**Product:** a servo-steered four-wheel car chassis, sold without controller, motor driver or battery.

**Who and why**
- Training centres and university labs run fleets of these cars in robotics courses.
- They own the cars and mend them between classes. Students crash them and send wrong commands.

**Volume and cost**
- 2,000 a year.
- Factory cost: €55 at most, ready to drive.

**Size and mass**
- Fits a 300 × 240 mm storage bay with the front wheels at any angle.
- 1.1 kg at most, as sold.

**Performance**
- Carries 1 kg of customer equipment on top, battery included.
- At least 1.3 m/s on a 12 V battery. A 6 V supply is also available.
- Climbs a 1 in 10 ramp fully loaded.
- Turns round without reversing in a lane 1.2 m wide.
- Passes over cable covers 15 mm high between its wheels.

**Abuse**
- A hand leaning on the middle of the top: 50 N.
- A knock on the nose: 100 N.
- Steering held against its end by a wrong command.

**Must fit**
- Wheels interchange with the 1:10 buggy wheels that labs stock: 85 mm over the tread, 12 mm hexagon, M4 thread.
- Single-board computers with mounting holes on 58 × 49 mm.

**Environment**
- Dry floors, carpet and paving, with dust and grit.

**Repair**
- A wheel, a drive motor or the steering servo is changed in 15 minutes with hand tools. The customer's own soldered leads are not counted.

**Our shop and suppliers**
- We assemble in house. Regional subcontractors offer printing, casting, extrusion, machining, wire forming, sheet metal, plastics and rubber moulding, woodwork and finishing. Distributors supply catalogue drives, bearings, fasteners and model-car parts.

# The design

**What the car has to carry**

With 1.1 kg of car and 1 kg of equipment, the weight is 2.1 × 9.81 = 20.6 N. A 50 N hand on top makes about 71 N, or 18 N a wheel. I use that for hubs and brackets. The ramp needs 2.05 N for the slope, and I allow 5% of the weight, 1 N, for rolling: 3.1 N at the tyres.

**Two plates between four wheels**

The 85 mm wheels and the storage bay set the plan. A 155 mm wheelbase gives 255 mm over the bumpers. At lock the outer front tyre swings forward past the nose, and the car then measures about 265 × 212 mm.

The frame is a flat base, a deck above it, and a bent bumper at each end joining the two. A moulded tub would need a large tool for only 2,000 a year, so the cost aim favours sheet. Steel sheet loses on mass: base and deck together hold about 77 cm³, which is 207 g in aluminium. Steel of equal stiffness could be 0.7 times as thick, but would still weigh about 420 g, and the extra 210 g would break the 1.1 kg limit. I choose 5052-H32, 1.9 mm for the base and 1.52 mm for the deck and bumpers.

The base's underside is 26 mm up. Its screw heads hang 2.4 mm lower, leaving 23.6 mm. The nose is 80 mm wide, because at lock a front tyre comes in to about 42 mm from the centre line. The tail is 118 mm wide, just inside the rear tyres.

The deck rests only on the bumpers, its screws 224 mm apart. A 50 N hand at the middle bends it at about 80 MPa (2,700 N mm over the 86 mm of sheet beside the post holes), and 1 kg adds 16, together about 60% of the sheet's minimum yield, 160 MPa. It sags about 6 mm, and 1 kg sags it just over 1 mm. The motors' tops are at 65.5 mm, so the rear deck steps up from 64 to 73 mm.

**Drive without a differential**

One motor with a differential needs an axle, a gear case and bearings. Two 33 mm gear motors, one a wheel, need two bent brackets, and the controller handles the speed difference in bends. This serves the cost aim and leaves one catalogue part to replace. End to end, the motors leave 22 mm between their solder tags.

Each motor gives 0.1 N m at 350 rpm. At a 42.5 mm radius, two give 4.7 N against the 3.1 N needed. If the tread's spikes flatten to the 79 mm crown, the speed is still 1.45 m/s. The wheel's middle stands 20 mm outside the gearbox's bush: 18 N × 20 mm on a 5 mm shaft is 30 MPa. The bush takes that load directly, and I expect it to wear first. The motor's maker has to state its side-load limit before release.

**Steering round the servo**

A standard servo standing on the base would reach 45 mm up to its horn's top, through the 64 mm front deck. Lying on its side it is 20 mm high, with the horn facing the nose. Two narrow steel brackets hold its ears.

A tie rod behind the axle would run through the servo, so the arms point forward. Correct Ackermann geometry would then lean them outward by 25 × 48/155 = 7.7 mm, which pushes the 9 mm ball end into the rim's edge. I lean them 8.5 mm inward instead. The price is that the outer wheel turns 27.7° when the inner turns 22.5°, where about 18° would be right. The tyres scrub in tight turns.

Turning the front wheels at a standstill takes about 150 N mm: 5 N a wheel, friction of 1, a mean arm of 15 mm, two wheels. Through a 13 mm horn and a 21 mm arm that is about 93 N mm at the servo, which on the 6 V supply gives 330 steadily and 1,000 at stall.

A lug on each knuckle meets a standoff at 23° of the inner wheel, and a 45° servo sweep either way stays inside that, but on the left by only 0.6°. I left out a spring-loaded servo saver for cost. Without one, stall gives 1,000/13 = 77 N in the link with the horn upright, and about 120 N at the left stop, where the horn leans. If a wrong command drives the horn on towards dead centre, I estimate up to 140 N, which uses nearly all the knuckle's strength. The servo would also be held at three times its steady torque and overheat.

The model that follows still has the plain horn; before the car goes on sale, a servo saver must replace it, yielding above the 93 N mm that steering takes and staying below 330 however far the servo turns. The servo's shaft stands 39 − 27.9 = 11.1 mm above the base, so the saver can be 22 mm across at most. Its spring and its depth behind the nose have still to be worked out.

**Hubs and wheels**

Each knuckle is moulded in PA6-GF30. One shot forms the bearing seats, arm, lug and kingpin bosses, which would take several set-ups to machine. It turns on two short stainless pins, one screwed to the base and one to a small top plate on two 25 mm brass standoffs. The end float is 25 − 2 − 22.6 = 0.4 mm.

Two 685 bearings carry a 5 mm stainless stub axle. With 18 N at the wheel, the outer bearing sees 18 × 29.2/7 = 75 N, under a third of a typical 685's static rating.

One brass coupling serves all four corners. It fits the motor's D shaft and the stub axle alike, and ends in the 12 mm hexagon and M4 thread. That makes one part to turn and one spare to stock. At 8,000 wheels a year, moulds for an ABS rim, a rubber tyre and a foam ring are reasonable. The tyre is glued on, so a worn one is replaced as a whole wheel.

**Making the sheet parts**

The base, deck, kingpin plates and brackets are laser cut, with no tooling to pay for. The bumpers are laser cut too, then tapped in the sheet and bent four times, so neither end needs loose nuts. The front one has two smiling faces cut through it. Where their mouths leave about 31 mm of sheet, 100 N on the nose gives some 75 MPa if all of it shares the load. The 14 mm between the mouths alone would see about 165, so they must move apart unless a closer sum shows less. The deck's cut edges are brushed to R0.3.

**Wires, assembly and repair**

The servo's lead loops over the base to a three-way socket under the left motor. The socket is held only by its lead, so it can rattle. It needs a clip, which isn't drawn yet. Motor leads are soldered by the customer. The deck has a 21 mm hole and two windows for wires.

Motors and servo go on the base first, then the kingpins, standoffs and hubs, the links, the bumpers, the wheels, and the deck last on four screws. A wheel comes off with one screw. The servo leaves with its brackets after the deck, one link screw and four bolts. A motor needs the deck, wheel and coupling off, then two screws.

**Check against the brief**

- Storage bay: met, about 265 × 212 mm at lock against 300 × 240.
- Mass: the pieces add up to nearly 970 g, and I state 970 g. Within 1.1 kg on paper, to be weighed.
- 1 kg payload: met, 16 MPa against 160, with just over 1 mm of sag.
- 100 N on the nose: not shown for a knock between the mouths. 50 N on the middle of the deck: met by calculation, about 100 MPa against 160 with the 1 kg aboard. The deck feels springy. A hand on one corner can put about three times as much on the nearest wheel, which is to be tested.
- Speed: met, 1.45 m/s against 1.3. Ramp: met, 4.7 N against 3.1 N.
- Lane: a mean lock of 25° suggests about 0.9 m. To be tested, because the front wheels disagree.
- Cable covers: met, 23.6 mm against 15.
- Steering held against its end: not met with the plain horn, and to be tested with the servo saver at both stops. This is the weakest point, so a card in the box, still to be written, must tell buyers to limit the servo in their controllers. The limit has to lie below 45° by at least the servo's centring error.
- Board holes: met, 58 × 49 mm. Wheels: met for diameter, hexagon and thread. The rear tyres run only 1.4 mm from the motor brackets, so stocked wheels with another hub depth have to be tried on.
- Paving, dust and grit: to be tested. With no suspension, a wheel can lift on uneven slabs and leave its load to the others. The bearings are ordered as plain 685s, which are open, and must become the sealed type. The kingpins run dry and open.
- Repair in 15 minutes: to be tested.
- Cost: not costed, so the €55 stays open until suppliers have quoted. Laser-cut sheet, tapped bumpers, two plain gear motors, the shared coupling, and no suspension all serve it. The servo saver adds to it.

One more weakness is open: at lock the outer front tyre stands about 10 mm ahead of the bumper and takes the first knock. There 100 N puts about 2,100 N mm on the kingpin, against 150 for steering. The bumper must reach past the tyre, and the bay has room for that.

design.py (build123d, millimetres) builds the pieces and their assembly, and ends with product, the parts list, where each made piece names the folder of its shop programs. Part 1 of 2:

FILE: design.py
"""Servo-steered four-wheel car chassis: two rear gear motors, one steering servo, 1:10 buggy wheels.

The nose points to -x and the car's left side is -y."""
from functools import cache
from math import acos, atan2, cos, degrees, hypot, radians, sin, sqrt, tan

from build123d import *


# Layout
WHEELBASE, FRONT_X = 155, -78
REAR_X = FRONT_X + WHEELBASE
TYRE_D = 85  # over the spikes
AXLE_Z = TYRE_D / 2
NOSE_W, TAIL_W = 80, 118
SIDES = LEFT, RIGHT = -1, 1
STEER, STEER_STOP = 22.5, 23  # the inner wheel's angle at full lock, and where its knuckle meets the stop

# Sheet and screws: every bend has an inner radius of one thickness
THICK, THIN = 1.9, 1.52  # stock gauges
M25, M3, M4 = 2.5, 3, 4
M25_CLOSE, M25_CLEAR, M3_CLEAR, M4_CLEAR = 2.7, 2.9, 3.4, 4.3
M25_CORE, M3_CORE, M4_CORE = 2.05, 2.5, 3.3
M3_WASHER_H, M4_WASHER_H = 0.5, 0.8  # ISO 7089
LEAD_IN = 0.3

# Base plate
BASE_Z = 26
BASE_TOP = BASE_Z + THICK
BASE_FRONT, BASE_REAR = -113, 116
BASE_WAIST, BASE_HIP = -10, 27  # where it widens from the nose to the tail
EAR_Y, EAR_ROOT, EAR_TIP, EAR_R = 55, 31, 22, 4
BASE_SPARE = [(-70, 50, 4), (40, 53, 3), (-12.5, 0, 3), (7.5, 0, 3)]  # x, y to either side, diameter
ACCESS_HOLE, ACCESS_HOLE_D = (-96, 29), 5.5  # under the tie rod's screw at full lock, and wide enough for its head

# Deck
BONNET_Z = 64  # underside
STEP_X, STEP_H = -28, 9  # a 45 degree step up to the rear deck
DECK_Z = BONNET_Z + STEP_H
DECK_FRONT, DECK_HIP, DECK_REAR = -110.5, 21, 123
DECK_WAIST = STEP_X + STEP_H + 1
VENT_XS, VENT_Y, VENT_L, VENT_W, VENT_ANGLE = (-94, -77, -53, -38), 17, 23.5, 3.2, 62
BONNET_HOLE = (-39, 36)
CONTROLLER_X, CONTROLLER_PITCH = 37, (49, 58)  # Raspberry Pi mounting holes
BOARD_HOLES = [(17.5, 22.5), (73, 39.5)]  # to either side
UNPAIRED_HOLES = [(32, -22.5), (45.5, 21.5)]
BOARD_HOLE_D = 3.2
POST_HOLE, POST_HOLE_D = (-3.5, 38), 4
STRAP_SLOT, STRAP_SLOT_SIZE = (32.5, 54), (9.5, 3.5)
WINDOW, WINDOW_SIZE = (51, 47), (13, 9.5)
WIRE_HOLE_X, WIRE_HOLE_D = 80.5, 21
EDGE_BREAK = 0.3  # radius that the brushing wheel leaves on the cut edges

# Bumpers: outer faces from the foot round to the top flange
CHIN_ANGLE = 30
NOSE_X, NOSE_CHIN, NOSE_BROW, NOSE_FOOT_END, NOSE_TOP_END = -124, 10.5, 13.5, -106, -101.5
TAIL_X, TAIL_CHIN, TAIL_BROW, TAIL_FOOT_END, TAIL_TOP_END = 131, 14, 7.5, 103, 115
NOSE_SCREW_YS, NOSE_FOOT_SCREW_X, NOSE_TOP_SCREW_X = (-33, 0, 33), -109.1, -105.5
TAIL_SCREW_YS, TAIL_FOOT_SCREW_X, TAIL_TOP_SCREW_X = (-52, 0, 52), 108, 118.5
FOOT_CLIP = (2.9, 6.7)  # off both corners of the front foot, which so lies outside the sweep of the tie rod's eyes
FACE_Y = 19.3  # two smiling faces, cut through the nose
EYE_Z, EYE_PITCH, EYE_SIZE = 45, 10.4, (4.4, 3.2)
MOUTH_Z, MOUTH_W, MOUTH_RISE, MOUTH_SLOT, DIMPLE_L, DIMPLE_ANGLE = 38.2, 21, 3.6, 1.6, 4, 45  # the mouths keep one thickness from the bend

# Kingpins
KINGPIN_Y, STANDOFF_Y, STANDOFF_PITCH = 48, 40.5, 9.7
STANDOFF_L, STANDOFF_AF, STANDOFF_THREAD = 25, 4.7, 8
KINGPIN_PLATE_Z = BASE_TOP + STANDOFF_L
KINGPIN_PLATE_IN, KINGPIN_PLATE_R = 37, 1
KINGPIN_FLANGE_D, KINGPIN_FLANGE_H, KINGPIN_L = 7.5, 1, 4.5  # a plain pin above and below each knuckle, its flange the thrust face
PIVOT_HOLE, PIVOT_CORE, PIVOT_CLEARANCE = 4.5, 4.2, 0.08  # the knuckle's two bores are cored, then reamed in one jig
PIVOT_DEPTH, PIVOT_POINT = 4.5, 1.3  # the lower bore is blind and ends in the drill's point, so the barrel's wall is whole above it
KINGPIN_D = PIVOT_HOLE - PIVOT_CLEARANCE
KINGPIN_PLAY = 0.4  # under the knuckle, which the car's weight holds against the upper flange

# Knuckle: y runs outward from the kingpin, z up from the axle
BEARING_BORE, BEARING_RACE, BEARING_D, BEARING_W = 5, 6.9, 11, 5  # 685 ball bearing
BEARING_YS = (-2, 5)  # inboard face of each bearing
BARREL_D, BARREL_IN, BARREL_OUT, BARREL_NOSE = 16, -3.2, BEARING_YS[1] + BEARING_W, 1.2
SHOULDER_D, SEAT_D = 9.4, 10.98  # a push fit; shoulder, axle head and coupling locate the bearings
PIVOT_D = 8.5  # bosses round the kingpins
PIVOT_LOW = BASE_TOP + KINGPIN_FLANGE_H + KINGPIN_PLAY - AXLE_Z
PIVOT_HIGH = KINGPIN_PLATE_Z - KINGPIN_FLANGE_H - AXLE_Z
ARM_WEB, ARM_H, ARM_W, ARM_BOSS_D = 4.2, 5.8, 6.4, 7  # the arm hangs below the axle's plane, and is deeper at its screws
ARM_IN, DRAG_ARM, TIE_ARM = 8.5, 21, 25  # ball studs: inboard and ahead of the kingpin
ARM_ROOT = (BARREL_IN, 8)  # its edges where it leaves the barrel
ARM_KNEE, ARM_KNEE_R, ARM_FILLET = 10, 12, 3  # its inner edge sweeps out of the barrel's face, and its root is rounded above and below
STUD_PILOT = 2  # the link screws form their own thread
STOP_END, STOP_TIP, STOP_ROOT, STOP_H = 13.5, 2.5, 6, 4  # the lock stop, a lug that meets the rear standoff before the outer tyre meets the bumper
STOP_FILLET = 2  # at the root of the face that meets the standoff
STOP_FACE = STANDOFF_PITCH * sin(radians(STEER_STOP)) - (KINGPIN_Y - STANDOFF_Y) * cos(radians(STEER_STOP)) + STANDOFF_AF / sqrt(3)
DRAFT = 1

# Ball links and rods
BALL_D, BALL_FLAT, BALL_H, BALL_BORE = 5.8, 2.4, 3.3, 2.6
STUD_NECK, STUD_COLLAR_D, STUD_COLLAR_H, LINK_SCREW_L = 3.4, 4.6, 0.7, 12
EYE_D, EYE_H, LINK_L, LINK_D, LINK_NECK, LINK_STEP, LINK_THREAD = 9, 3, 24, 5.2, 10, 16, 12
BALL_SWING = 18  # degrees that an eye tilts either way before it meets the screw's head
ROD_ENGAGED = 10
TIE_L = 2 * (KINGPIN_Y - ARM_IN)  # between the balls: the wheels run parallel
DRAG_L = 50  # turning its ball ends gives 2 mm either way, more than half a tooth of the servo's spline
TIE_ROD_L = TIE_L - 2 * (LINK_L - ROD_ENGAGED)
DRAG_ROD_L = DRAG_L - 2 * (LINK_L - ROD_ENGAGED)

# Standard servo: z is its output's axis, from the back of the ears
SERVO_X, SERVO_Z = -66.5, 39
SERVO_L, SERVO_W, SERVO_DOWN, SERVO_LID, SERVO_UP, SERVO_AXIS = 40.4, 20, 26.7, 8, 10, 10.1
SERVO_EARS, SERVO_EAR_H, SERVO_HOLE, SERVO_PITCH = 54.5, 2.5, 4.4, (49.5, 10)
SERVO_STEP_L, SERVO_STEP_W, SERVO_COLLAR_D, SERVO_COLLAR_TOP, SERVO_SEAMS = 33, 18, 13, 11.6, (-0.6, -21)
SPLINE_D, SPLINE_TEETH, SPLINE_TOP, SPLINE_DEPTH = 5.9, 25, 15.4, 0.25  # 25-tooth servo spline
HORN_THREAD, HORN_SCREW_Z, HORN_RECESS_D, SPLINE_PLAY = 5, SPLINE_TOP + 1.5, 6.2, 0.04
SERVO_Y = SERVO_L / 2 - SERVO_AXIS
SERVO_LEAD_Z, SERVO_LEAD_DEPTH, WIRE_D = -22.7, 1.5, 1.3
HORN_R = 13  # the servo's usual sweep, 45 degrees either way, stays between the lock stops
HORN_HUB_D, HORN_TIP_D, HORN_LOW, HORN_TOP, HORN_H = 11, 6, 12.2, 18.5, 5
PLUG_SIZE, PLUG_PITCH, PLUG_AT = (7.8, 14, 2.6), 2.54, (REAR_X - 7, -42)  # three-way servo socket
LEAD_ROUTE = [(-42, 26, 39), (-27, 38, 41), (-9, 39, 43), (8, 28, 45), (25, 7, 47), (32, -21, 50), (37.5, -27, 50), (42.5, -20, 49),
              (45, 1, 46), (61, 10, 37), (71, -3, 32), (70, -20, 31.2)]  # the lead's loop over the base
LEAD_HEADINGS = [(90, 0), (62, 0), (22, 0), (-17, 0), (-42, 0), (-66, 0), (-78, 0), (0, 0), (82, 0), (66, 0), (-15, 30), (-90, 90), (-90, 90), (-90, 90)]  # heading, twist

# Servo bracket
SERVO_BRACKET_W, SERVO_FOOT_L, SERVO_FOOT_HOLES = 8, 27, (11, 23)
SERVO_BRACKET_H = SERVO_Z + SERVO_W / 2 - BASE_TOP

# 33GB-520 gear motor: z is its shaft, from the gearbox's face; the body stands off toward +y
MOTOR_D, MOTOR_OFFSET, GEARBOX_L, CAN_L, CAP_L = 33, 6.5, 17, 21, 3
MOTOR_SCREW_PITCH, MOTOR_THREAD, MOTOR_BUSH_D, MOTOR_BUSH_H = 26, 4, 9, 1.8
SHAFT_D, SHAFT_FLAT, SHAFT_L, FLAT_L = 5, 4.5, 14.5, 10  # D shaft
CAP_BOSS_D, CAP_BOSS_H, CAP_NOTCH, TAG_R, TAG_SIZE = 8, 2.5, (3, 1.5), 11, (3, 0.4, 5)
CAP_KEY_L, CAN_BAND_L, CAN_BAND_STEP = 2, 5, 0.2  # the cap's keys in the can's rim, and the band that is drawn in round it
CAN_STAKE, CAN_STAKE_Z, CAN_STAKE_ANGLE = (4.5, 1.5), -25, 35
GEARBOX_DIMPLE_D, GEARBOX_DIMPLE_Z, DENT = 2, -13.5, 0.4
MOTOR_Y = TAIL_W / 2 - THICK

# Motor bracket
MOTOR_BRACKET_W, MOTOR_FOOT_END = 39, 22.5
MOTOR_FOOT_PITCH, MOTOR_FOOT_YS = 30, (27, 49.5)  # the outer bolts keep two thicknesses from the bend
MOTOR_PILOT_D = MOTOR_BUSH_D + 0.3

# Wheel coupling: 12 mm hexagon and M4, as on 1:10 model cars
HEX_AF, HEX_L, HEX_CORNERS = 12, 6, 13.6
HEX_LEAD = 1.6  # its chamfer clears the fillet round the floor of the rim's socket
COUPLING_L, COUPLING_D = 30, 11
COUPLING_BORE, COUPLING_THREAD_L, SET_SCREW_Z = 5.03, 10, 7
SET_SCREW_L, WHEEL_SCREW_L = 4, 10
COLLAR_D, COLLAR_L = 6.8, 0.5  # touches a bearing's inner ring only
REAR_COUPLING_Y = TAIL_W / 2 + 0.5
COUPLING_BORE_L = MOTOR_Y + SHAFT_L - REAR_COUPLING_Y  # its floor stops on the motor's shaft, clear of the bush

# Stub axle
AXLE_HEAD_L, AXLE_L = 1, 23.5  # it ends short of the coupling's floor
AXLE_GROOVE_D, AXLE_GROOVE_W = 4, 3.6  # for the set screw
AXLE_GROOVE_Z = BARREL_OUT - BEARING_YS[0] + SET_SCREW_Z

# Rim: z runs outward from the middle of the tyre
RIM_W, LIP_D, BEAD_D, RIM_WALL = 36.5, 60, 55.5, 1.6
RIM_STEP_D, RIM_STEP_H, RIM_FILLET, ROOT_FILLET = 55, 0.7, 0.6, 0.4
LIP_H = RIM_STEP_H + RIM_WALL  # a whole wall lies between the face's step and the bead's seat
DISH_RIM_Z, DISH_WALL = 15.5, 2
HUB_D, HUB_TOP, HUB_WELL_D, HUB_SEAT_D, HUB_SEAT_Z, HUB_FLOOR_Z = 26, 14, 21, 9.5, 12.6, 10.3
DISH_HUB_Z = HUB_FLOOR_Z + DISH_WALL
SOCKET_AF, SOCKET_L, SOCKET_WALL, SOCKET_FILLET = 12.2, 5, 1.8, 0.9
SPOKES, SPOKE_W, SPOKE_ROOT_D, SPOKE_FILLET = 5, 8, 30, 4
LUG_PCD, LUG_D, LUG_DEPTH = 15.5, 3.6, 0.8

# Tyre and its foam insert
TYRE_W, CROWN_D, SHOULDER_R, TYRE_WALL = 37.5, 79, 3, 2  # the tread is a band of a sphere
SEAM_W, SEAM_H = 0.8, 0.4
SPIKE_RINGS, SPIKES_A_RING, SPIKE_ROOT_D, SPIKE_TIP_D = 10, 20, 3.4, 1.3
SPIKE_LEAN, SPIKE_ROW = 4.6, 180 / SPIKES_A_RING  # degrees from ring to ring, and from row to row
SPIKE_H = (TYRE_D - CROWN_D) / 2
BEAD_W, GLUE_GAP = 2.5, 0.05
FOAM_W, FOAM_R = 26.5, 3

UP = (Align.CENTER, Align.CENTER, Align.MIN)
DOWN = (Align.CENTER, Align.CENTER, Align.MAX)


def both_sides(*points):
    """Each point, and its twin across the car's middle."""
    return [(x, side * y) for x, y in points for side in (SIDES if y else (RIGHT,))]


def bent_section(line, thickness):
    """Section of a bent sheet that lies to the left of a line of corners."""
    corners = [Vector(p) for p in line]
    ways = [(b - a).normalized() for a, b in zip(corners, corners[1:])]
    normals = [Vector(-w.Y, w.X) for w in ways]
    mitres = [normals[0], *((a + b) / (1 + a.dot(b)) for a, b in zip(normals, normals[1:])), normals[-1]]
    across = [p + m * thickness for p, m in zip(corners, mitres)]
    with BuildSketch(mode=Mode.PRIVATE) as section:
        Polygon(*corners, *across[::-1], align=None)
        for k in range(1, len(corners) - 1):
            outside, inside = (corners[k], across[k]) if ways[k - 1].cross(ways[k]).Z > 0 else (across[k], corners[k])
            fillet(section.vertices().sort_by_distance(outside)[0], 2 * thickness)
            fillet(section.vertices().sort_by_distance(inside)[0], thickness)
    return section.sketch


def bumper_line(nose_x, way, chin, brow, foot_end, top_end, top):
    """A bumper's outer corners; way is +1 if it faces the tail."""
    return [(foot_end, BASE_TOP), (nose_x - way * chin, BASE_TOP), (nose_x, BASE_TOP + chin * tan(radians(CHIN_ANGLE))),
            (nose_x, top - brow), (nose_x - way * brow, top), (top_end, top)]


# Sections of the bent pieces, as (x, z)
DECK_LINE = [(DECK_FRONT, BONNET_Z), (STEP_X, BONNET_Z), (STEP_X + STEP_H, DECK_Z), (DECK_REAR, DECK_Z)]
NOSE_LINE = bumper_line(NOSE_X, -1, NOSE_CHIN, NOSE_BROW, NOSE_FOOT_END, NOSE_TOP_END, BONNET_Z)[::-1]
TAIL_LINE = bumper_line(TAIL_X, 1, TAIL_CHIN, TAIL_BROW, TAIL_FOOT_END, TAIL_TOP_END, DECK_Z)
SERVO_BRACKET_LINE = [(0, SERVO_BRACKET_H), (0, 0), (SERVO_FOOT_L, 0)]
MOTOR_BRACKET_LINE = [(MOTOR_FOOT_END - TAIL_W / 2, 0), (0, 0), (0, AXLE_Z + MOTOR_OFFSET + MOTOR_BRACKET_W / 2 - BASE_TOP)]

# Where the screws go through the base
STANDOFFS = both_sides((FRONT_X, STANDOFF_Y), (FRONT_X + STANDOFF_PITCH, STANDOFF_Y))
KINGPINS = both_sides((FRONT_X, KINGPIN_Y))
SERVO_BOLTS = both_sides(*[(SERVO_X + x, SERVO_PITCH[0] / 2) for x in SERVO_FOOT_HOLES])
MOTOR_BOLTS = both_sides(*[(REAR_X + way * MOTOR_FOOT_PITCH / 2, y) for way in (-1, 1) for y in MOTOR_FOOT_YS])
NOSE_FOOT_SCREWS = [(NOSE_FOOT_SCREW_X, y) for y in NOSE_SCREW_YS]
TAIL_FOOT_SCREWS = [(TAIL_FOOT_SCREW_X, y) for y in TAIL_SCREW_YS]
NOSE_TOP_SCREWS = [(NOSE_TOP_SCREW_X, y) for y in NOSE_SCREW_YS]
TAIL_TOP_SCREWS = [(TAIL_TOP_SCREW_X, y) for y in TAIL_SCREW_YS]


def make_base_plate():
    half = [(BASE_FRONT, NOSE_W / 2), (FRONT_X - EAR_ROOT / 2, NOSE_W / 2), (FRONT_X - EAR_TIP / 2, EAR_Y),
            (FRONT_X + EAR_TIP / 2, EAR_Y), (FRONT_X + EAR_ROOT / 2, NOSE_W / 2), (BASE_WAIST, NOSE_W / 2),
            (BASE_HIP, TAIL_W / 2), (BASE_REAR, TAIL_W / 2)]
    with BuildPart() as plate:
        with BuildSketch() as outline:
            Polygon(*[(x, -y) for x, y in half], *half[::-1], align=None)
            fillet([v for v in outline.vertices() if abs(abs(v.Y) - EAR_Y) < 0.01], EAR_R)
            fillet([v for v in outline.vertices() if v.X < BASE_FRONT + 0.01 or v.X > BASE_REAR - 0.01], 1)
            with Locations(*STANDOFFS, *both_sides((FRONT_X - STANDOFF_PITCH, STANDOFF_Y)), *SERVO_BOLTS, *MOTOR_BOLTS):
                Circle(M3_CLEAR / 2, mode=Mode.SUBTRACT)
            with Locations(*NOSE_FOOT_SCREWS, *TAIL_FOOT_SCREWS):
                Circle(M25_CLEAR / 2, mode=Mode.SUBTRACT)
            with Locations(*KINGPINS):
                Circle(M25_CLOSE / 2, mode=Mode.SUBTRACT)
            with Locations(*both_sides(ACCESS_HOLE)):
                Circle(ACCESS_HOLE_D / 2, mode=Mode.SUBTRACT)
            for x, y, d in BASE_SPARE:
                with Locations(*both_sides((x, y))):
                    Circle(d / 2, mode=Mode.SUBTRACT)
        extrude(amount=THICK)
    return plate.part


def make_deck(brushed=True):
    half = [(DECK_FRONT, NOSE_W / 2), (DECK_WAIST, NOSE_W / 2), (DECK_HIP, TAIL_W / 2), (DECK_REAR, TAIL_W / 2)]
    with BuildPart() as deck:
        with BuildSketch(Plane.XZ):
            add(bent_section(DECK_LINE, THIN))
        extrude(amount=TAIL_W / 2, both=True)
        with BuildSketch(Plane.XY.offset(BONNET_Z)) as plan:
            Polygon(*[(x, -y) for x, y in half], *half[::-1], align=None)
            fillet([v for v in plan.vertices() if v.X < DECK_FRONT + 0.01 or v.X > DECK_REAR - 0.01], 1)
            for side in SIDES:
                with Locations(*[(x, side * VENT_Y) for x in VENT_XS]):
                    SlotOverall(VENT_L, VENT_W, rotation=side * VENT_ANGLE, mode=Mode.SUBTRACT)
            with Locations(*NOSE_TOP_SCREWS, *TAIL_TOP_SCREWS):
                Circle(M25_CLEAR / 2, mode=Mode.SUBTRACT)
            with Locations(*both_sides(BONNET_HOLE, *BOARD_HOLES), *UNPAIRED_HOLES):
                Circle(BOARD_HOLE_D / 2, mode=Mode.SUBTRACT)
            with Locations((CONTROLLER_X, 0)):
                with GridLocations(*CONTROLLER_PITCH, 2, 2):
                    Circle(BOARD_HOLE_D / 2, mode=Mode.SUBTRACT)
            with Locations(*both_sides(POST_HOLE)):
                Circle(POST_HOLE_D / 2, mode=Mode.SUBTRACT)
            with Locations(*both_sides(STRAP_SLOT)):
                SlotOverall(*STRAP_SLOT_SIZE, mode=Mode.SUBTRACT)
            with Locations(*both_sides(WINDOW)):
                RectangleRounded(*WINDOW_SIZE, 0.5, mode=Mode.SUBTRACT)
            with Locations((WIRE_HOLE_X, 0)):
                Circle(WIRE_HOLE_D / 2, mode=Mode.SUBTRACT)
        extrude(amount=STEP_H + THIN, mode=Mode.INTERSECT)
        if brushed:  # every cut edge, on both faces
            cut = [face for face in deck.faces() if abs(face.normal_at().Z) < 0.01]
            fillet([edge for face in cut for edge in face.edges().filter_by(Axis.Z, reverse=True)], EDGE_BREAK)
    return deck.part


def make_front_bumper():
    with BuildPart() as bumper:
        with BuildSketch(Plane.XZ):
            add(bent_section(NOSE_LINE, THIN))
        extrude(amount=NOSE_W / 2, both=True)
        with BuildSketch(Plane.YZ.offset(NOSE_X)):
            for y in (-FACE_Y, FACE_Y):
                with Locations((y - EYE_PITCH / 2, EYE_Z), (y + EYE_PITCH / 2, EYE_Z)):
                    SlotOverall(*EYE_SIZE, rotation=90)
                corners = [(y + side * MOUTH_W / 2, MOUTH_Z + MOUTH_RISE) for side in SIDES]
                SlotArc(Edge.make_three_point_arc(corners[0], (y, MOUTH_Z), corners[1]), MOUTH_SLOT)
                for side, corner in zip(SIDES, corners):
                    with Locations(corner):
                        SlotOverall(DIMPLE_L, MOUTH_SLOT + 0.1, rotation=-side * DIMPLE_ANGLE)
        extrude(amount=THIN, mode=Mode.SUBTRACT)
        with BuildSketch(Plane.XY.offset(BASE_TOP)):  # the foot's corners
            Polygon((NOSE_FOOT_END, NOSE_W / 2 - FOOT_CLIP[1]), (NOSE_FOOT_END, NOSE_W / 2), (NOSE_FOOT_END - FOOT_CLIP[0], NOSE_W / 2), align=None)
            mirror(about=Plane.XZ)
        extrude(amount=THIN, dir=(0, 0, 1), mode=Mode.SUBTRACT)
        with Locations(*[(x, y, BASE_TOP) for x, y in NOSE_FOOT_SCREWS], *[(x, y, BONNET_Z - THIN) for x, y in NOSE_TOP_SCREWS]):
            Cylinder(M25 / 2, THIN, align=UP, mode=Mode.SUBTRACT)  # tapped in the sheet; each thread bears 1.2 kN
    return bumper.part


def make_rear_bumper():
    with BuildPart() as bumper:
        with BuildSketch(Plane.XZ):
            add(bent_section(TAIL_LINE, THIN))  # its upright face is plain
        extrude(amount=TAIL_W / 2, both=True)
        with Locations(*[(x, y, BASE_TOP) for x, y in TAIL_FOOT_SCREWS], *[(x, y, DECK_Z - THIN) for x, y in TAIL_TOP_SCREWS]):
            Cylinder(M25 / 2, THIN, align=UP, mode=Mode.SUBTRACT)  # tapped in the sheet
    return bumper.part


def make_kingpin_plate():
    """About the kingpin, y outward; turned round, it serves the other side."""
    inner, outer = KINGPIN_PLATE_IN - KINGPIN_Y, EAR_Y - KINGPIN_Y
    with BuildPart() as plate:
        with BuildSketch() as outline:
            Polygon((-EAR_ROOT / 2, inner), (EAR_ROOT / 2, inner), (EAR_TIP / 2, outer), (-EAR_TIP / 2, outer), align=None)
            fillet(outline.vertices().group_by(Axis.Y)[-1], EAR_R)
            fillet(outline.vertices().group_by(Axis.Y)[0], KINGPIN_PLATE_R)
            with Locations((0, STANDOFF_Y - KINGPIN_Y)):
                with GridLocations(STANDOFF_PITCH, 0, 3, 1):
                    Circle(BOARD_HOLE_D / 2, mode=Mode.SUBTRACT)
            Circle(M25_CLOSE / 2, mode=Mode.SUBTRACT)
        extrude(amount=THICK)
    return plate.part


def make_kingpin():
    """z = 0 where its screw draws it against the plate."""
    with BuildPart() as pin:
        Cylinder(KINGPIN_FLANGE_D / 2, KINGPIN_FLANGE_H, align=UP)
        Cylinder(KINGPIN_D / 2, KINGPIN_L, align=UP)
        chamfer(pin.edges().sort_by(Axis.Z)[-1], LEAD_IN)
        Hole(M25 / 2)  # tapped
    return pin.part


def make_servo_bracket():
    """About the outside of its corner."""
    with BuildPart() as bracket:
        with BuildSketch(Plane.XZ):
            add(bent_section(SERVO_BRACKET_LINE, THIN))
        extrude(amount=SERVO_BRACKET_W / 2, both=True)
        with Locations(*[(x, 0, THIN) for x in SERVO_FOOT_HOLES]):
            Hole(M3_CLEAR / 2, THIN)
        with BuildSketch(Plane.YZ):
            with Locations((0, SERVO_Z - BASE_TOP)):
                with GridLocations(0, SERVO_PITCH[1], 1, 2):  # standard servo's ear holes
                    Circle(M3_CLEAR / 2)
        extrude(amount=THIN, mode=Mode.SUBTRACT)
    return bracket.part


def make_motor_bracket():
    """About the outside of its corner, x outward."""
    shaft_z = AXLE_Z - BASE_TOP
    motor_z = shaft_z + MOTOR_OFFSET
    with BuildPart() as bracket:
        with BuildSketch(Plane.XZ):
            add(bent_section(MOTOR_BRACKET_LINE, THICK))
        extrude(amount=MOTOR_BRACKET_W / 2, both=True)
        with BuildSketch(Plane.YZ):
            Rectangle(MOTOR_BRACKET_W, motor_z, align=(Align.CENTER, Align.MIN))
            with Locations((0, motor_z)):
                Circle(MOTOR_BRACKET_W / 2)
        extrude(amount=-TAIL_W / 2, mode=Mode.INTERSECT)
        with BuildSketch(Plane.YZ):  # the motor's bush and screws
            with Locations((0, shaft_z)):
                Circle(MOTOR_PILOT_D / 2)
            with Locations((0, motor_z)):
                with GridLocations(MOTOR_SCREW_PITCH, 0, 2, 1):
                    Circle(M3_CLEAR / 2)
        extrude(amount=-THICK, mode=Mode.SUBTRACT)
        with Locations(*[(y - TAIL_W / 2, way * MOTOR_FOOT_PITCH / 2, THICK) for y in MOTOR_FOOT_YS for way in (-1, 1)]):
            Hole(M3_CLEAR / 2, THICK)
    return bracket.part


@cache
def make_right_knuckle(pivot_hole=PIVOT_HOLE):
    r, tip = BARREL_D / 2, ARM_W / 2
    with BuildPart() as knuckle:
        with BuildSketch(mode=Mode.PRIVATE) as arm:  # steering arm
            Polygon((0, ARM_ROOT[0]), (0, ARM_ROOT[1]), (-r, ARM_ROOT[1]), (-DRAG_ARM - 2, tip - ARM_IN), (-TIE_ARM, tip - ARM_IN),
                    (-TIE_ARM, -tip - ARM_IN), (-DRAG_ARM + 1, -tip - ARM_IN), (-ARM_KNEE, ARM_ROOT[0]), align=None)
            fillet(arm.vertices().sort_by_distance((-ARM_KNEE, ARM_ROOT[0]))[0], ARM_KNEE_R)
            with Locations((-TIE_ARM, -ARM_IN)):
                Circle(tip)
        for way, depth in ((-1, ARM_H), (1, ARM_FILLET)):
            extrude(arm.sketch, depth, dir=(0, 0, way), taper=DRAFT)
        with BuildSketch(Plane.XZ) as root:  # its top and its underside curve into the barrel
            Rectangle(TIE_ARM + ARM_W, ARM_H, align=(Align.MAX, Align.MIN))
            with Locations((0, -ARM_WEB)):
                Rectangle(ARM_KNEE, ARM_H, align=Align.MAX)
            Circle(r, mode=Mode.SUBTRACT)
            fillet([root.vertices().sort_by_distance((-r, z))[0] for z in (0, -ARM_WEB)], ARM_FILLET)
        extrude(amount=BARREL_D, both=True, mode=Mode.SUBTRACT)
        with BuildSketch(Plane.XY.offset(-ARM_H)):  # thinned to a web behind the screws' boss
            with Locations((-DRAG_ARM, -ARM_IN)):
                Rectangle(DRAG_ARM - ARM_KNEE, 2 * BARREL_D, align=(Align.MIN, Align.CENTER))
                Circle(ARM_BOSS_D / 2, mode=Mode.SUBTRACT)
        extrude(amount=ARM_H - ARM_WEB, dir=(0, 0, 1), mode=Mode.SUBTRACT)
        with BuildSketch():  # barrel
            Polygon((0, BARREL_IN), (r, BARREL_IN), (r, BARREL_OUT - BARREL_NOSE), (r - BARREL_NOSE, BARREL_OUT), (0, BARREL_OUT), align=None)
        revolve(axis=Axis.Y)
        for end in (PIVOT_LOW, PIVOT_HIGH):  # kingpin bosses
            with BuildSketch():
                Circle(PIVOT_D / 2)
            extrude(amount=end, taper=DRAFT)
        for way in (-1, 1):  # lock stop
            with BuildSketch():
                Polygon((r - 1, STOP_FACE - STOP_FILLET), (STOP_END, STOP_FACE - STOP_FILLET), (STOP_END, STOP_FACE + STOP_TIP), (r - 1, STOP_FACE + STOP_ROOT), align=None)
                with Locations((r, STOP_FACE)):
                    RectangleRounded(STOP_END, STOP_END, STOP_FILLET, align=(Align.MIN, Align.MAX), mode=Mode.SUBTRACT)
            extrude(amount=STOP_H / 2, dir=(0, 0, way), taper=DRAFT)
        add(knuckle_bore(), mode=Mode.SUBTRACT)
        for end, turn, depth in ((PIVOT_LOW, 180, PIVOT_DEPTH), (PIVOT_HIGH, 0, PIVOT_HIGH)):
            with Locations(Location((0, 0, end), (turn, 0, 0))):
                CounterSinkHole(pivot_hole / 2, PIVOT_HOLE / 2 + LEAD_IN, depth, 90)
        with Locations((0, 0, PIVOT_LOW + PIVOT_DEPTH)):
            Cone(pivot_hole / 2, 0, PIVOT_POINT, align=UP, mode=Mode.SUBTRACT)
        with Locations((-DRAG_ARM, -ARM_IN, 0), Location((-TIE_ARM, -ARM_IN, -ARM_H), (180, 0, 0))):  # each led in from its ball's side
            CounterSinkHole(STUD_PILOT / 2, STUD_PILOT / 2 + LEAD_IN, ARM_H, 90)
    return knuckle.part


def knuckle_bore():
    # Two seats for 685 bearings, with lead-ins and a shoulder between them
    seat, inner, outer = SEAT_D / 2, BEARING_YS[0] + BEARING_W, BEARING_YS[1]
    with BuildPart(mode=Mode.PRIVATE) as bore:
        with BuildSketch():
            Polygon((0, BARREL_IN - 2), (seat + LEAD_IN, BARREL_IN - 2), (seat + LEAD_IN, BARREL_IN), (seat, BARREL_IN + LEAD_IN), (seat, inner), (SHOULDER_D / 2, inner),
                    (SHOULDER_D / 2, outer), (seat, outer), (seat, BARREL_OUT - LEAD_IN), (seat + LEAD_IN, BARREL_OUT), (0, BARREL_OUT), align=None)
        revolve(axis=Axis.Y)
    return bore.part


def make_left_knuckle():
    with BuildPart() as knuckle:
        add(make_right_knuckle())
        mirror(about=Plane.XZ, mode=Mode.REPLACE)
    return knuckle.part


def make_stub_axle():
    """z = 0 under its head."""
    with BuildPart() as axle:
        Cylinder(COLLAR_D / 2, AXLE_HEAD_L, align=DOWN)
        Cylinder(SHAFT_D / 2, AXLE_L, align=UP)
        chamfer(axle.edges().sort_by(Axis.Z)[-1], LEAD_IN)
        with BuildSketch(Plane.XZ):  # groove for the set screw
            with Locations((AXLE_GROOVE_D / 2, AXLE_GROOVE_Z)):
                Rectangle(SHAFT_D, AXLE_GROOVE_W, align=(Align.MIN, Align.CENTER))
        revolve(axis=Axis.Z, mode=Mode.SUBTRACT)
    return axle.part


def make_coupling():
    """z = 0 at the shaft's end; the set screw comes from +y."""
    hex_z = COUPLING_L - HEX_L
    with BuildPart() as coupling:
        with BuildSketch(Plane.XZ):
            Polygon((0, 0), (COLLAR_D / 2, 0), (COLLAR_D / 2, COLLAR_L), (COUPLING_D / 2 - LEAD_IN, COLLAR_L), (COUPLING_D / 2, COLLAR_L + LEAD_IN),
                    (COUPLING_D / 2, hex_z), (HEX_CORNERS / 2, hex_z), (HEX_CORNERS / 2, COUPLING_L - HEX_LEAD), (HEX_CORNERS / 2 - HEX_LEAD, COUPLING_L), (0, COUPLING_L), align=None)
        revolve(axis=Axis.Z)
        with BuildSketch():
            RegularPolygon(HEX_AF / 2, 6, major_radius=False)
        extrude(amount=COUPLING_L, mode=Mode.INTERSECT)
        with Locations(Plane.XY.rotated((180, 0, 0))):
            CounterSinkHole(COUPLING_BORE / 2, COUPLING_BORE / 2 + LEAD_IN, COUPLING_BORE_L, 90)
        with Locations((0, 0, COUPLING_L)):
            Hole(M4 / 2, COUPLING_THREAD_L)  # tapped
            Hole(M4_CORE / 2, COUPLING_L - COUPLING_BORE_L)
        with Locations(Plane.XZ):
            with Locations((0, SET_SCREW_Z)):
                Cylinder(M3 / 2, COUPLING_D, align=DOWN, mode=Mode.SUBTRACT)  # tapped
    return coupling.part


def rim_inside():
    """The rim's inboard faces, from the axis to the inner lip, as (r, z)."""
    slope, bore, under = tan(radians(DRAFT / 2)), BEAD_D / 2 - RIM_WALL, DISH_RIM_Z - DISH_WALL
    step = RIM_STEP_H - RIM_W / 2
    return [(0, HUB_FLOOR_Z), (HUB_D / 2, HUB_FLOOR_Z), (bore - (under - step) * slope, under),
            (bore, step), (RIM_STEP_D / 2, step), (RIM_STEP_D / 2 + 0.4, -RIM_W / 2)]


def rim_socket():
    # 12 mm wheel hexagon, rounded in its corners and round its floor
    with BuildPart(mode=Mode.PRIVATE) as socket:
        with BuildSketch(Plane.XY.offset(HUB_FLOOR_Z - SOCKET_L)):
            RegularPolygon(SOCKET_AF / 2 + SOCKET_L * tan(radians(DRAFT / 2)), 6, major_radius=False)
        extrude(amount=SOCKET_L, taper=DRAFT / 2)
        fillet(socket.edges() - socket.edges().group_by(Axis.Z)[0], SOCKET_FILLET)
    return socket.part


def make_rim():
    half, lip, bead, inside = RIM_W / 2, LIP_D / 2, BEAD_D / 2, rim_inside()
    bore, lip_in = inside[2][0], half - LIP_H + (lip - bead) * tan(radians(DRAFT))
    with BuildPart() as rim:
        with BuildSketch(Plane.XZ) as section:
            Polygon(*inside, (lip, -half), (lip, -lip_in), (bead, LIP_H - half), (bead, half - LIP_H), (lip, lip_in), (lip, half),
                    (RIM_STEP_D / 2 + 0.4, half), (RIM_STEP_D / 2, half - RIM_STEP_H), (bore + 0.4, half - RIM_STEP_H), (bore, DISH_RIM_Z),
                    (HUB_D / 2, DISH_HUB_Z), (HUB_D / 2 - 0.4, HUB_TOP), (HUB_WELL_D / 2 + 1.2, HUB_TOP), (HUB_WELL_D / 2, DISH_HUB_Z),
                    (HUB_SEAT_D / 2 + 0.3, DISH_HUB_Z), (HUB_SEAT_D / 2, HUB_SEAT_Z), (0, HUB_SEAT_Z), align=None)
            for corner in [(lip, half), (bore, DISH_RIM_Z), (HUB_D / 2, DISH_HUB_Z), (HUB_WELL_D / 2, DISH_HUB_Z), inside[2]]:
                fillet(section.vertices().sort_by_distance(corner)[0], RIM_FILLET)
            for corner in both_sides((bead, half - LIP_H), (RIM_STEP_D / 2, half - RIM_STEP_H)):  # the lips' roots
                fillet(section.vertices().sort_by_distance(corner)[0], ROOT_FILLET)
        revolve(axis=Axis.Z)
        with BuildSketch(Plane.XY.offset(DISH_RIM_Z)) as windows:  # between the spokes
            Circle(bore - RIM_FILLET - 0.2)
            Circle(SPOKE_ROOT_D / 2, mode=Mode.SUBTRACT)
            with PolarLocations(lip / 2, SPOKES):
                Rectangle(lip, SPOKE_W, mode=Mode.SUBTRACT)
            fillet(windows.vertices(), SPOKE_FILLET)
        extrude(amount=DISH_RIM_Z - HUB_FLOOR_Z, dir=(0, 0, -1), taper=2 * DRAFT, mode=Mode.SUBTRACT)
        with BuildSketch(Plane.XY.offset(HUB_FLOOR_Z)) as boss:  # an even wall round the socket
            RegularPolygon(SOCKET_AF / 2 + SOCKET_WALL, 6, major_radius=False)
            fillet(boss.vertices(), SOCKET_FILLET + SOCKET_WALL)
        extrude(amount=SOCKET_L, dir=(0, 0, -1), taper=DRAFT)
        fillet(rim.edges(Select.LAST).group_by(Axis.Z)[-1], RIM_FILLET)
        add(rim_socket(), mode=Mode.SUBTRACT)
        with Locations((0, 0, HUB_SEAT_Z)):
            Hole(M4_CLEAR / 2, HUB_SEAT_Z - HUB_FLOOR_Z)
        with Locations((0, 0, DISH_HUB_Z)):
            with PolarLocations(LUG_PCD / 2, SPOKES, 180 / SPOKES):
                Hole(LUG_D / 2, LUG_DEPTH)  # mock wheel-stud holes
    return rim.part


def tyre_section(inset):
    """The tyre's outline, or one that lies so far inside it, closed along the axis."""
    side, crown = TYRE_W / 2 - inset, CROWN_D / 2 - inset
    edge = sqrt(crown ** 2 - side ** 2)
    with BuildSketch(mode=Mode.PRIVATE) as section:
        with BuildLine():
            ThreePointArc((edge, -side), (crown, 0), (edge, side))
            Polyline((edge, side), (0, side), (0, -side), (edge, -side))
        make_face()
        fillet(section.vertices().group_by(Axis.X)[-1], SHOULDER_R - inset)
    return section.sketch


def tyre_hollow():
    # The room inside the tyre, and between its beads
    bead_out = RIM_W / 2 - LIP_H
    bead_in = bead_out - BEAD_W
    with BuildSketch(mode=Mode.PRIVATE) as hollow:
        add(tyre_section(TYRE_WALL))
        with Locations((0, bead_in)):
            Rectangle(LIP_D / 2 + TYRE_WALL, TYRE_W, align=Align.MIN, mode=Mode.SUBTRACT)
        with Locations((0, -bead_in)):
            Rectangle(LIP_D / 2 + TYRE_WALL, TYRE_W, align=(Align.MIN, Align.MAX), mode=Mode.SUBTRACT)
        Rectangle(BEAD_D / 2 + GLUE_GAP, TYRE_W, align=(Align.MIN, Align.CENTER))
        for way in (-1, 1):  # steps that take the rim's lips
            with Locations((0, way * (bead_out + TYRE_W / 2) / 2)):
                Rectangle(LIP_D / 2 + GLUE_GAP, TYRE_W / 2 - bead_out, align=(Align.MIN, Align.CENTER))
            fillet(hollow.vertices().sort_by_distance((BEAD_D / 2, way * bead_out))[0], ROOT_FILLET)
    return hollow.sketch


def make_tyre():
    sunk = 0.4
    with BuildPart() as tyre:
        with BuildSketch(Plane.XZ):
            add(tyre_section(0))
            with Locations((CROWN_D / 2, 0)):
                Rectangle(2 * SEAM_H, SEAM_W)  # rib round the middle
            add(tyre_hollow(), mode=Mode.SUBTRACT)
        revolve(axis=Axis.Z)
        spikes = []
        for ring in range(SPIKE_RINGS):  # every other ring stands half a pitch on
            spike = Rot(0, 90 - (ring - (SPIKE_RINGS - 1) / 2) * SPIKE_LEAN, 0) * Pos(0, 0, CROWN_D / 2 - sunk)
            spikes += [Rot(0, 0, (2 * k + ring % 2 + 0.5) * SPIKE_ROW) * spike for k in range(SPIKES_A_RING)]
        with Locations(*spikes):
            Cone(SPIKE_ROOT_D / 2, SPIKE_TIP_D / 2, SPIKE_H + sunk, align=UP)
    return tyre.part


def make_foam_insert():
    # Carries the tread
    with BuildPart() as insert:
        with BuildSketch(Plane.XZ) as section:
            add(tyre_section(TYRE_WALL + GLUE_GAP))
            with Locations((BEAD_D / 2, 0)):
                Rectangle(BEAD_D, FOAM_W, align=(Align.MIN, Align.CENTER), mode=Mode.INTERSECT)
            fillet(section.vertices(), FOAM_R)
        revolve(axis=Axis.Z)
    return insert.part


# Bought units

def spline_section(d=SPLINE_D):
    with BuildSketch(mode=Mode.PRIVATE) as section:
        Polygon(*[Vector(d / 2 - k % 2 * SPLINE_DEPTH, 0).rotate(Axis.Z, k * 180 / SPLINE_TEETH) for k in range(2 * SPLINE_TEETH)], align=None)
    return section.sketch


def make_servo_case():
    middle = (-SERVO_Y, 0)
    with BuildPart() as case:
        with BuildSketch(Plane.XY.offset(-SERVO_DOWN)):
            with Locations(middle):
                RectangleRounded(SERVO_L, SERVO_W, 1)
        extrude(amount=SERVO_DOWN + SERVO_LID)
        for z in SERVO_SEAMS:  # between lid, middle and floor
            with BuildSketch(Plane.XY.offset(z)):
                with Locations(middle):
                    Rectangle(SERVO_L, SERVO_W)
                    RectangleRounded(SERVO_L - 0.5, SERVO_W - 0.5, 0.8, mode=Mode.SUBTRACT)
            extrude(amount=0.25, mode=Mode.SUBTRACT)
        with BuildSketch():  # ears
            with Locations(middle):
                RectangleRounded(SERVO_EARS, SERVO_W - 1, 1.5)
                with GridLocations(*SERVO_PITCH, 2, 2):
                    Circle(SERVO_HOLE / 2, mode=Mode.SUBTRACT)
        extrude(amount=SERVO_EAR_H)
        with BuildSketch(Plane.XY.offset(SERVO_LID)):  # gear cover
            Circle(SERVO_STEP_W / 2)
            Rectangle(SERVO_STEP_L - SERVO_STEP_W / 2, SERVO_STEP_W, align=(Align.MAX, Align.CENTER))
        extrude(amount=SERVO_UP - SERVO_LID)
        Cylinder(SERVO_COLLAR_D / 2, SERVO_COLLAR_TOP, align=UP)
        with Locations((0, 0, SERVO_COLLAR_TOP)):
            Hole(SPLINE_D / 2 + 0.05, SERVO_COLLAR_TOP - SERVO_LID)
        with Locations((SERVO_AXIS, 0, SERVO_LEAD_Z)):  # where the lead comes out
            Box(2 * SERVO_LEAD_DEPTH, 3 * WIRE_D + 0.6, WIRE_D + 0.6, mode=Mode.SUBTRACT)
    return case.part


def make_servo_output():
    with BuildPart() as output:
        with Locations((0, 0, SERVO_LID)):
            Cylinder(SPLINE_D / 2, HORN_LOW - 0.2 - SERVO_LID, align=UP)
        with BuildSketch(Plane.XY.offset(SERVO_LID)):
            add(spline_section())
        extrude(amount=SPLINE_TOP - SERVO_LID)
        with Locations((0, 0, SPLINE_TOP)):
            Cone(SPLINE_D / 2 - LEAD_IN + SPLINE_TOP, SPLINE_D / 2 - LEAD_IN, SPLINE_TOP, align=DOWN, mode=Mode.INTERSECT)  # lead-in
            Hole(M3 / 2, HORN_THREAD)
    return output.part


def make_servo_horn():
    """Its one arm points to +x."""
    with BuildPart() as horn:
        with Locations((0, 0, HORN_LOW)):
            Cylinder(HORN_HUB_D / 2, HORN_TOP - HORN_LOW, align=UP)
        with BuildSketch(Plane.XY.offset(HORN_TOP)):
            Polygon((0, -HORN_HUB_D / 2 + 1), (HORN_R, -HORN_TIP_D / 2), (HORN_R, HORN_TIP_D / 2), (0, HORN_HUB_D / 2 - 1), align=None)
            with Locations((HORN_R, 0)):
                Circle(HORN_TIP_D / 2)
        extrude(amount=-HORN_H)
        with BuildSketch(Plane.XY.offset(HORN_LOW)):
            add(spline_section(SPLINE_D + SPLINE_PLAY))
        extrude(amount=SPLINE_TOP - HORN_LOW, mode=Mode.SUBTRACT)
        with Locations((0, 0, HORN_LOW)):
            Cone(SPLINE_D / 2 + LEAD_IN, SPLINE_D / 2 - LEAD_IN, 2 * LEAD_IN, align=UP, mode=Mode.SUBTRACT)  # lead-in
        with Locations((0, 0, HORN_TOP)):
            CounterBoreHole(M3_CLEAR / 2, HORN_RECESS_D / 2, HORN_TOP - HORN_SCREW_Z)
        with Locations((HORN_R, 0, HORN_TOP)):
            CounterSinkHole(STUD_PILOT / 2, STUD_PILOT / 2 + LEAD_IN, HORN_H, 90)
    return horn.part


def make_servo_plug():
    # Lies loose under the left motor, contacts toward -y, and is drawn out by its lead
    with BuildPart() as plug:
        Box(*PLUG_SIZE, align=UP)
        chamfer(plug.edges().filter_by(Axis.Y).group_by(Axis.Z)[-1], 0.6)  # key
        with BuildSketch(Plane.XZ.offset(PLUG_SIZE[1] / 2)):
            with Locations((0, PLUG_SIZE[2] / 2)):
                with GridLocations(PLUG_PITCH, 0, 3, 1):
                    Rectangle(1, 1)
        extrude(amount=-6, mode=Mode.SUBTRACT)
    return plug.part


def make_motor_body():
    r, can, can_end = MOTOR_D / 2, MOTOR_D / 2 - 0.1, -GEARBOX_L - CAN_L
    with BuildPart() as body:
        with BuildSketch(Plane.YZ):  # gearbox, joint and can
            with Locations((MOTOR_OFFSET, 0)):
                Polygon((0, 0), (0, can_end), (can - CAN_BAND_STEP, can_end), (can - CAN_BAND_STEP, can_end + CAN_BAND_L), (can, can_end + CAN_BAND_L),
                        (can, -GEARBOX_L - 1.4), (r - 1, -GEARBOX_L - 0.5), (r - 1, -GEARBOX_L), (r, -GEARBOX_L), (r, -0.4), (r - 0.4, 0), align=None)
        revolve(axis=Axis((0, MOTOR_OFFSET, 0), (0, 0, 1)))
        with Locations((0, MOTOR_OFFSET, can_end)):
            with PolarLocations(r, 4, 45):  # notches for the cap's keys
                Box(2 * CAP_NOTCH[1], CAP_NOTCH[0], CAP_KEY_L, align=UP, mode=Mode.SUBTRACT)
        with Locations((0, MOTOR_OFFSET, CAN_STAKE_Z)):
            with PolarLocations(can, 2, 180 + CAN_STAKE_ANGLE, 180 - 2 * CAN_STAKE_ANGLE, endpoint=True):  # stakes that hold the magnets
                Box(2 * DENT, CAN_STAKE[1], CAN_STAKE[0], mode=Mode.SUBTRACT)
        with Locations(Location((0, MOTOR_OFFSET + r, GEARBOX_DIMPLE_Z), (-90, 0, 0))):
            Hole(GEARBOX_DIMPLE_D / 2, DENT)
        Cylinder(MOTOR_BUSH_D / 2, MOTOR_BUSH_H, align=UP)
        with Locations((0, 0, MOTOR_BUSH_H)):
            Hole(SHAFT_D / 2 + 0.03, MOTOR_BUSH_H + GEARBOX_L / 2)
        with Locations(*[(way * MOTOR_SCREW_PITCH / 2, MOTOR_OFFSET) for way in (-1, 1)]):
            Hole(M3 / 2, MOTOR_THREAD)
    return body.part


def make_motor_cap():
    with BuildPart() as cap:
        Cylinder(MOTOR_D / 2 - 0.1, CAP_L, align=DOWN)
        fillet(cap.edges().sort_by(Axis.Z)[0], 0.6)
        Cylinder(CAP_BOSS_D / 2, CAP_L + CAP_BOSS_H, align=DOWN)
        with PolarLocations(MOTOR_D / 2 - CAP_NOTCH[1], 4, 45):  # keys in the can's rim
            Box(CAP_NOTCH[1] - 2 * CAN_BAND_STEP, CAP_NOTCH[0], CAP_KEY_L, align=(Align.MIN, Align.CENTER, Align.MIN))
    return cap.part


def make_motor_tag():
    width, thick, length = TAG_SIZE
    with BuildPart() as tag:
        Box(width, thick, length, align=DOWN)
        fillet(tag.edges().filter_by(Axis.Y).group_by(Axis.Z)[0], width / 3)
        with BuildSketch(Plane.XZ):
            with Locations((0, -length / 2 - 0.3)):
                SlotOverall(length / 2, width / 2.5, rotation=90)
        extrude(amount=thick, both=True, mode=Mode.SUBTRACT)
    return tag.part


def make_motor_shaft():
    with BuildPart() as shaft:
        with Locations((0, 0, SHAFT_L)):
            Cylinder(SHAFT_D / 2, SHAFT_L + GEARBOX_L / 2, align=DOWN)
        chamfer(shaft.edges().sort_by(Axis.Z)[-1], LEAD_IN)
        with Locations((0, SHAFT_FLAT - SHAFT_D / 2, SHAFT_L)):
            Box(SHAFT_D, SHAFT_D, FLAT_L, align=(Align.CENTER, Align.MIN, Align.MAX), mode=Mode.SUBTRACT)
    return shaft.part


def make_ball_end():
    """About the ball, the shank toward +x."""
    with BuildPart() as end:
        Cylinder(EYE_D / 2, EYE_H)
        fillet(end.edges().filter_by(GeomType.CIRCLE), 0.6)
        with BuildSketch():
            Polygon((1.5, -EYE_D / 2 + 0.7), (LINK_NECK + 1, -LINK_D / 2 + 0.5), (LINK_NECK + 1, LINK_D / 2 - 0.5), (1.5, EYE_D / 2 - 0.7), align=None)
        extrude(amount=EYE_H / 2 - 0.3, both=True)
        with BuildSketch():
            Polygon((EYE_D / 2, 0), (LINK_L, 0), (LINK_L, LINK_D / 2), (LINK_STEP, LINK_D / 2), (LINK_STEP, LINK_D / 2 - 0.2),
                    (LINK_NECK, LINK_D / 2 - 0.2), (EYE_D / 2, EYE_H / 2 - 0.2), align=None)
        revolve(axis=Axis.X)
        Sphere(BALL_D / 2 + 0.03, mode=Mode.SUBTRACT)
        with Locations(Plane.YZ.offset(LINK_L)):
            Hole(M25 / 2, LINK_THREAD)
    return end.part


def cross_recess(width, depth):
    """The driver's recess, below z = 0."""
    with BuildPart(mode=Mode.PRIVATE) as recess:
        with BuildSketch():
            Rectangle(width, width / 4)
            Rectangle(width / 4, width)
        extrude(amount=-depth)
        Cone(width / 5, width / 2, depth, align=DOWN, mode=Mode.INTERSECT)
    return recess.part


def make_ball_stud():
    """A hollow ball on a collar, about the ball; its screw goes through toward -z."""
    with BuildPart() as stud:
        Sphere(BALL_D / 2)
        split(bisect_by=Plane.XY.offset(BALL_FLAT), keep=Keep.BOTTOM)
        Cylinder(STUD_NECK / 2, BALL_H, align=DOWN)
        with Locations((0, 0, -BALL_H)):
            Cylinder(STUD_COLLAR_D / 2, STUD_COLLAR_H, align=UP)
        Hole(BALL_BORE / 2)
    return stud.part


def make_rod(length):
    """M2.5 studding."""
    with BuildPart() as rod:
        Cylinder(M25 / 2, length, align=DOWN)
        chamfer(rod.edges().filter_by(GeomType.CIRCLE), LEAD_IN)
    return rod.part


def make_standoff():
    with BuildPart() as standoff:
        with BuildSketch():
            RegularPolygon(STANDOFF_AF / 2, 6, major_radius=False)
        extrude(amount=STANDOFF_L)
        with Locations((0, 0, 0), (0, 0, STANDOFF_L - STANDOFF_THREAD)):
            Cylinder(M3 / 2, STANDOFF_THREAD, align=UP, mode=Mode.SUBTRACT)
    return standoff.part


def make_bearing_ring(bore, outside):
    with BuildPart() as ring:
        Cylinder(outside / 2, BEARING_W, align=UP)
        Hole(bore / 2)
    return ring.part

def make_pan_screw(d, length):
    """ISO 7045."""
    head_d, head_h = {M25: (5, 2.1), M3: (5.6, 2.4)}[d]
    with BuildPart() as screw:
        Cylinder(head_d / 2, head_h, align=UP)
        fillet(screw.edges().sort_by(Axis.Z)[-1], head_h / 2)
        Cylinder(d / 2, length, align=DOWN)
        chamfer(screw.edges().sort_by(Axis.Z)[0], 0.12 * d)
        with Locations((0, 0, head_h)):
            add(cross_recess(d, 0.6 * head_h), mode=Mode.SUBTRACT)
    return screw.part


def make_link_screw():
    """Pan head, 2.5 mm, forms its thread in plastics."""
    head_d, head_h, point = 4.8, 2.07, 2
    with BuildPart() as screw:
        Cylinder(head_d / 2, head_h, align=UP)
        fillet(screw.edges().sort_by(Axis.Z)[-1], 0.9)
        Cylinder(M25 / 2, LINK_SCREW_L - point, align=DOWN)
        with Locations((0, 0, point - LINK_SCREW_L)):
            Cone(0.25, M25 / 2, point, align=DOWN)
        with Locations((0, 0, head_h)):
            add(cross_recess(M25, 0.6 * head_h), mode=Mode.SUBTRACT)
    return screw.part


def make_cap_screw(length):
    """ISO 4762, M4."""
    with BuildPart() as screw:
        Cylinder(3.5, M4, align=UP)
        Cylinder(M4 / 2, length, align=DOWN)
        chamfer([screw.edges().sort_by(Axis.Z)[k] for k in (0, -1)], 0.4)
        with BuildSketch(Plane.XY.offset(M4)):
            RegularPolygon(1.5, 6, major_radius=False)
        extrude(amount=-2.2, mode=Mode.SUBTRACT)
    return screw.part


def make_set_screw(length):
    """ISO 4026, M3."""
    with BuildPart() as screw:
        Cylinder(M3 / 2, length, align=DOWN)
        chamfer(screw.edges().sort_by(Axis.Z)[0], 0.36)
        with BuildSketch():
            RegularPolygon(0.75, 6, major_radius=False)
        extrude(amount=-1.5, mode=Mode.SUBTRACT)
    return screw.part


def make_lock_nut():
    """ISO 10511, M3."""
    across, hexagon, height = 5.5, 2.4, 4
    with BuildPart() as nut:
        Cylinder(0.58 * across, hexagon, align=UP)
        chamfer(nut.edges().filter_by(GeomType.CIRCLE), 0.075 * across)
        with BuildSketch():
            RegularPolygon(across / 2, 6, major_radius=False)
        extrude(amount=hexagon, mode=Mode.INTERSECT)
        Cylinder(0.47 * across, height, align=UP)
        fillet(nut.edges().sort_by(Axis.Z)[-1], 0.5)
        Hole(M3 / 2)
    return nut.part


def make_washer(d):
    """ISO 7089."""
    bore, outside, height = {M3: (3.2, 7, M3_WASHER_H), M4: (M4_CLEAR, 9, M4_WASHER_H)}[d]
    with BuildPart() as washer:
        Cylinder(outside / 2, height, align=UP)
        Hole(bore / 2)
    return washer.part


# The steering linkage

def knuckle_place(side, steer):
    return Pos(FRONT_X, side * KINGPIN_Y, AXLE_Z) * Rot(0, 0, steer)


def tie_ball(side, steer):
    return (knuckle_place(side, steer) * Pos(-TIE_ARM, -side * ARM_IN, -ARM_H - BALL_H)).position


def drag_ball(steer):
    return (knuckle_place(LEFT, steer) * Pos(-DRAG_ARM, ARM_IN, BALL_H)).position


def crank_angle(dx, dy, crank, rod):
    """The angle at a crank's pivot between the crank and a point (dx, dy) away, which a rod joins to its end."""
    reach = hypot(dx, dy)
    return degrees(acos((crank ** 2 + reach ** 2 - rod ** 2) / (2 * crank * reach)))


def right_steer(steer):
    """The right wheel's angle at that angle of the left."""
    to = tie_ball(LEFT, steer) - Vector(FRONT_X, KINGPIN_Y)
    arm = degrees(atan2(-to.Y, -to.X)) - crank_angle(to.X, to.Y, hypot(TIE_ARM, ARM_IN), TIE_L)
    return arm - degrees(atan2(ARM_IN, TIE_ARM))


def horn_lean(steer):
    """How far the horn leans to the left of upright at that angle of the left wheel."""
    to = drag_ball(steer) - Vector(SERVO_X - HORN_TOP - BALL_H, SERVO_Y, SERVO_Z)
    return degrees(atan2(-to.Y, to.Z)) - crank_angle(to.Y, to.Z, HORN_R, sqrt(DRAG_L ** 2 - to.X ** 2))


def link_place(ball, toward, stud_axis):
    """A ball end on its ball, pointing at the other one."""
    way = (toward - ball).normalized()
    return Plane(ball, x_dir=way, z_dir=Vector(stud_axis) - way * way.dot(Vector(stud_axis))).location


if __name__ == "__main__":
    flip = Rot(180, 0, 0)
    outward = {side: Rot(-side * 90, 0, 0) * Rot(0, 0, 90 + side * 90) for side in SIDES}  # z along the axle, y up
    steer = {LEFT: STEER, RIGHT: right_steer(STEER)}
    knuckles = {side: knuckle_place(side, steer[side]) for side in SIDES}
    stubs = [knuckles[side] * outward[side] for side in SIDES]
    motors = [Pos(REAR_X, side * MOTOR_Y, AXLE_Z) * outward[side] for side in SIDES]
    caps = [motor * Pos(0, MOTOR_OFFSET, -GEARBOX_L - CAN_L) for motor in motors]
    couplings = [stub * Pos(0, 0, BARREL_OUT) for stub in stubs] + [motor * Pos(0, 0, REAR_COUPLING_Y - MOTOR_Y) for motor in motors]
    wheels = [coupling * Pos(0, 0, COUPLING_L - HUB_FLOOR_Z) for coupling in couplings]
    bearings = [stub * Pos(0, 0, y) for stub in stubs for y in BEARING_YS]
    servo = Plane((SERVO_X, SERVO_Y, SERVO_Z), x_dir=(0, 1, 0), z_dir=(-1, 0, 0)).location
    servo_ears = [servo * Pos(way * SERVO_PITCH[0] / 2 - SERVO_Y, k * SERVO_PITCH[1] / 2) for way in SIDES for k in (-1, 1)]
    horn = servo * Rot(0, 0, -90 - horn_lean(STEER))
    horn_stud = horn * Pos(HORN_R, 0, HORN_TOP + BALL_H)
    tie_balls = [tie_ball(side, steer[side]) for side in SIDES]
    drag_balls = [drag_ball(STEER), horn_stud.position]
    studs = [Pos(tie_balls[0]) * flip, Pos(tie_balls[1]) * flip, Pos(drag_balls[0]), horn_stud]
    ball_ends = [link_place(*tie_balls, (0, 0, 1)), link_place(*tie_balls[::-1], (0, 0, 1)),
                 link_place(*drag_balls, (0, 0, 1)), link_place(*drag_balls[::-1], (-1, 0, 0))]
    into_link = Pos(LINK_L - ROD_ENGAGED, 0, 0) * Rot(0, -90, 0)

    def under_base(points):
        return [Pos(x, y, BASE_Z) * flip for x, y in points]

    def at_height(points, z):
        return [Pos(x, y, z) for x, y in points]

    deck_screws = at_height(NOSE_TOP_SCREWS[::2], BONNET_Z + THIN) + at_height(TAIL_TOP_SCREWS[::2], DECK_Z + THIN)
    kingpin_plate, servo_bracket, motor_bracket = make_kingpin_plate(), make_servo_bracket(), make_motor_bracket()
    stub_axle, coupling, rim, tyre, foam_insert = make_stub_axle(), make_coupling(), make_rim(), make_tyre(), make_foam_insert()
    motor_body, motor_cap, motor_tag, motor_shaft = make_motor_body(), make_motor_cap(), make_motor_tag(), make_motor_shaft()
    ball_end, ball_stud, standoff = make_ball_end(), make_ball_stud(), make_standoff()
    inner_ring, outer_ring = make_bearing_ring(BEARING_BORE, BEARING_RACE), make_bearing_ring(BEARING_RACE + 0.1, BEARING_D)
    screw = {size: make_pan_screw(*size) for size in [(M25, 6), (M25, 8), (M3, 5), (M3, 8), (M3, 10)]}
    wheel_screw, set_screw = make_cap_screw(WHEEL_SCREW_L), make_set_screw(SET_SCREW_L)
    kingpin, link_screw = make_kingpin(), make_link_screw()
    lock_nut, washer, wheel_washer = make_lock_nut(), make_washer(M3), make_washer(M4)

    assembly = Compound(children=[
        Pos(0, 0, BASE_Z) * make_base_plate(),  # Base plate-1
        Location() * make_deck(),  # Deck-1
        Location() * make_front_bumper(),  # Front bumper-1
        Location() * make_rear_bumper(),  # Rear bumper-1
        *[Pos(FRONT_X, side * KINGPIN_Y, KINGPIN_PLATE_Z) * Rot(0, 0, 90 - side * 90) * kingpin_plate for side in SIDES],  # Kingpin plate
        *[place * standoff for place in at_height(STANDOFFS, BASE_TOP)],  # Standoff
        *[Pos(SERVO_X, side * SERVO_PITCH[0] / 2, BASE_TOP) * servo_bracket for side in SIDES],  # Servo bracket
        *[Pos(REAR_X, side * TAIL_W / 2, BASE_TOP) * Rot(0, 0, side * 90) * motor_bracket for side in SIDES],  # Motor bracket
        servo * make_servo_case(),  # Servo case-1
        horn * make_servo_output(),  # Servo output-1
        horn * make_servo_horn(),  # Servo horn-1
        Pos(*PLUG_AT, BASE_TOP + THICK) * make_servo_plug(),  # Servo plug-1
        *[place * motor_body for place in motors],  # Motor body
        *[place * motor_cap for place in caps],  # Motor cap
        *[place * Pos(0, way * TAG_R, -CAP_L) * motor_tag for place in caps for way in (-1, 1)],  # Motor tag
        *[place * motor_shaft for place in motors],  # Motor shaft
        knuckles[LEFT] * make_left_knuckle(),  # Left knuckle-1
        knuckles[RIGHT] * make_right_knuckle(),  # Right knuckle-1
        *[place * outer_ring for place in bearings],  # Bearing outer ring
        *[place * inner_ring for place in bearings],  # Bearing inner ring
        *[place * Pos(0, 0, BEARING_YS[0]) * stub_axle for place in stubs],  # Stub axle
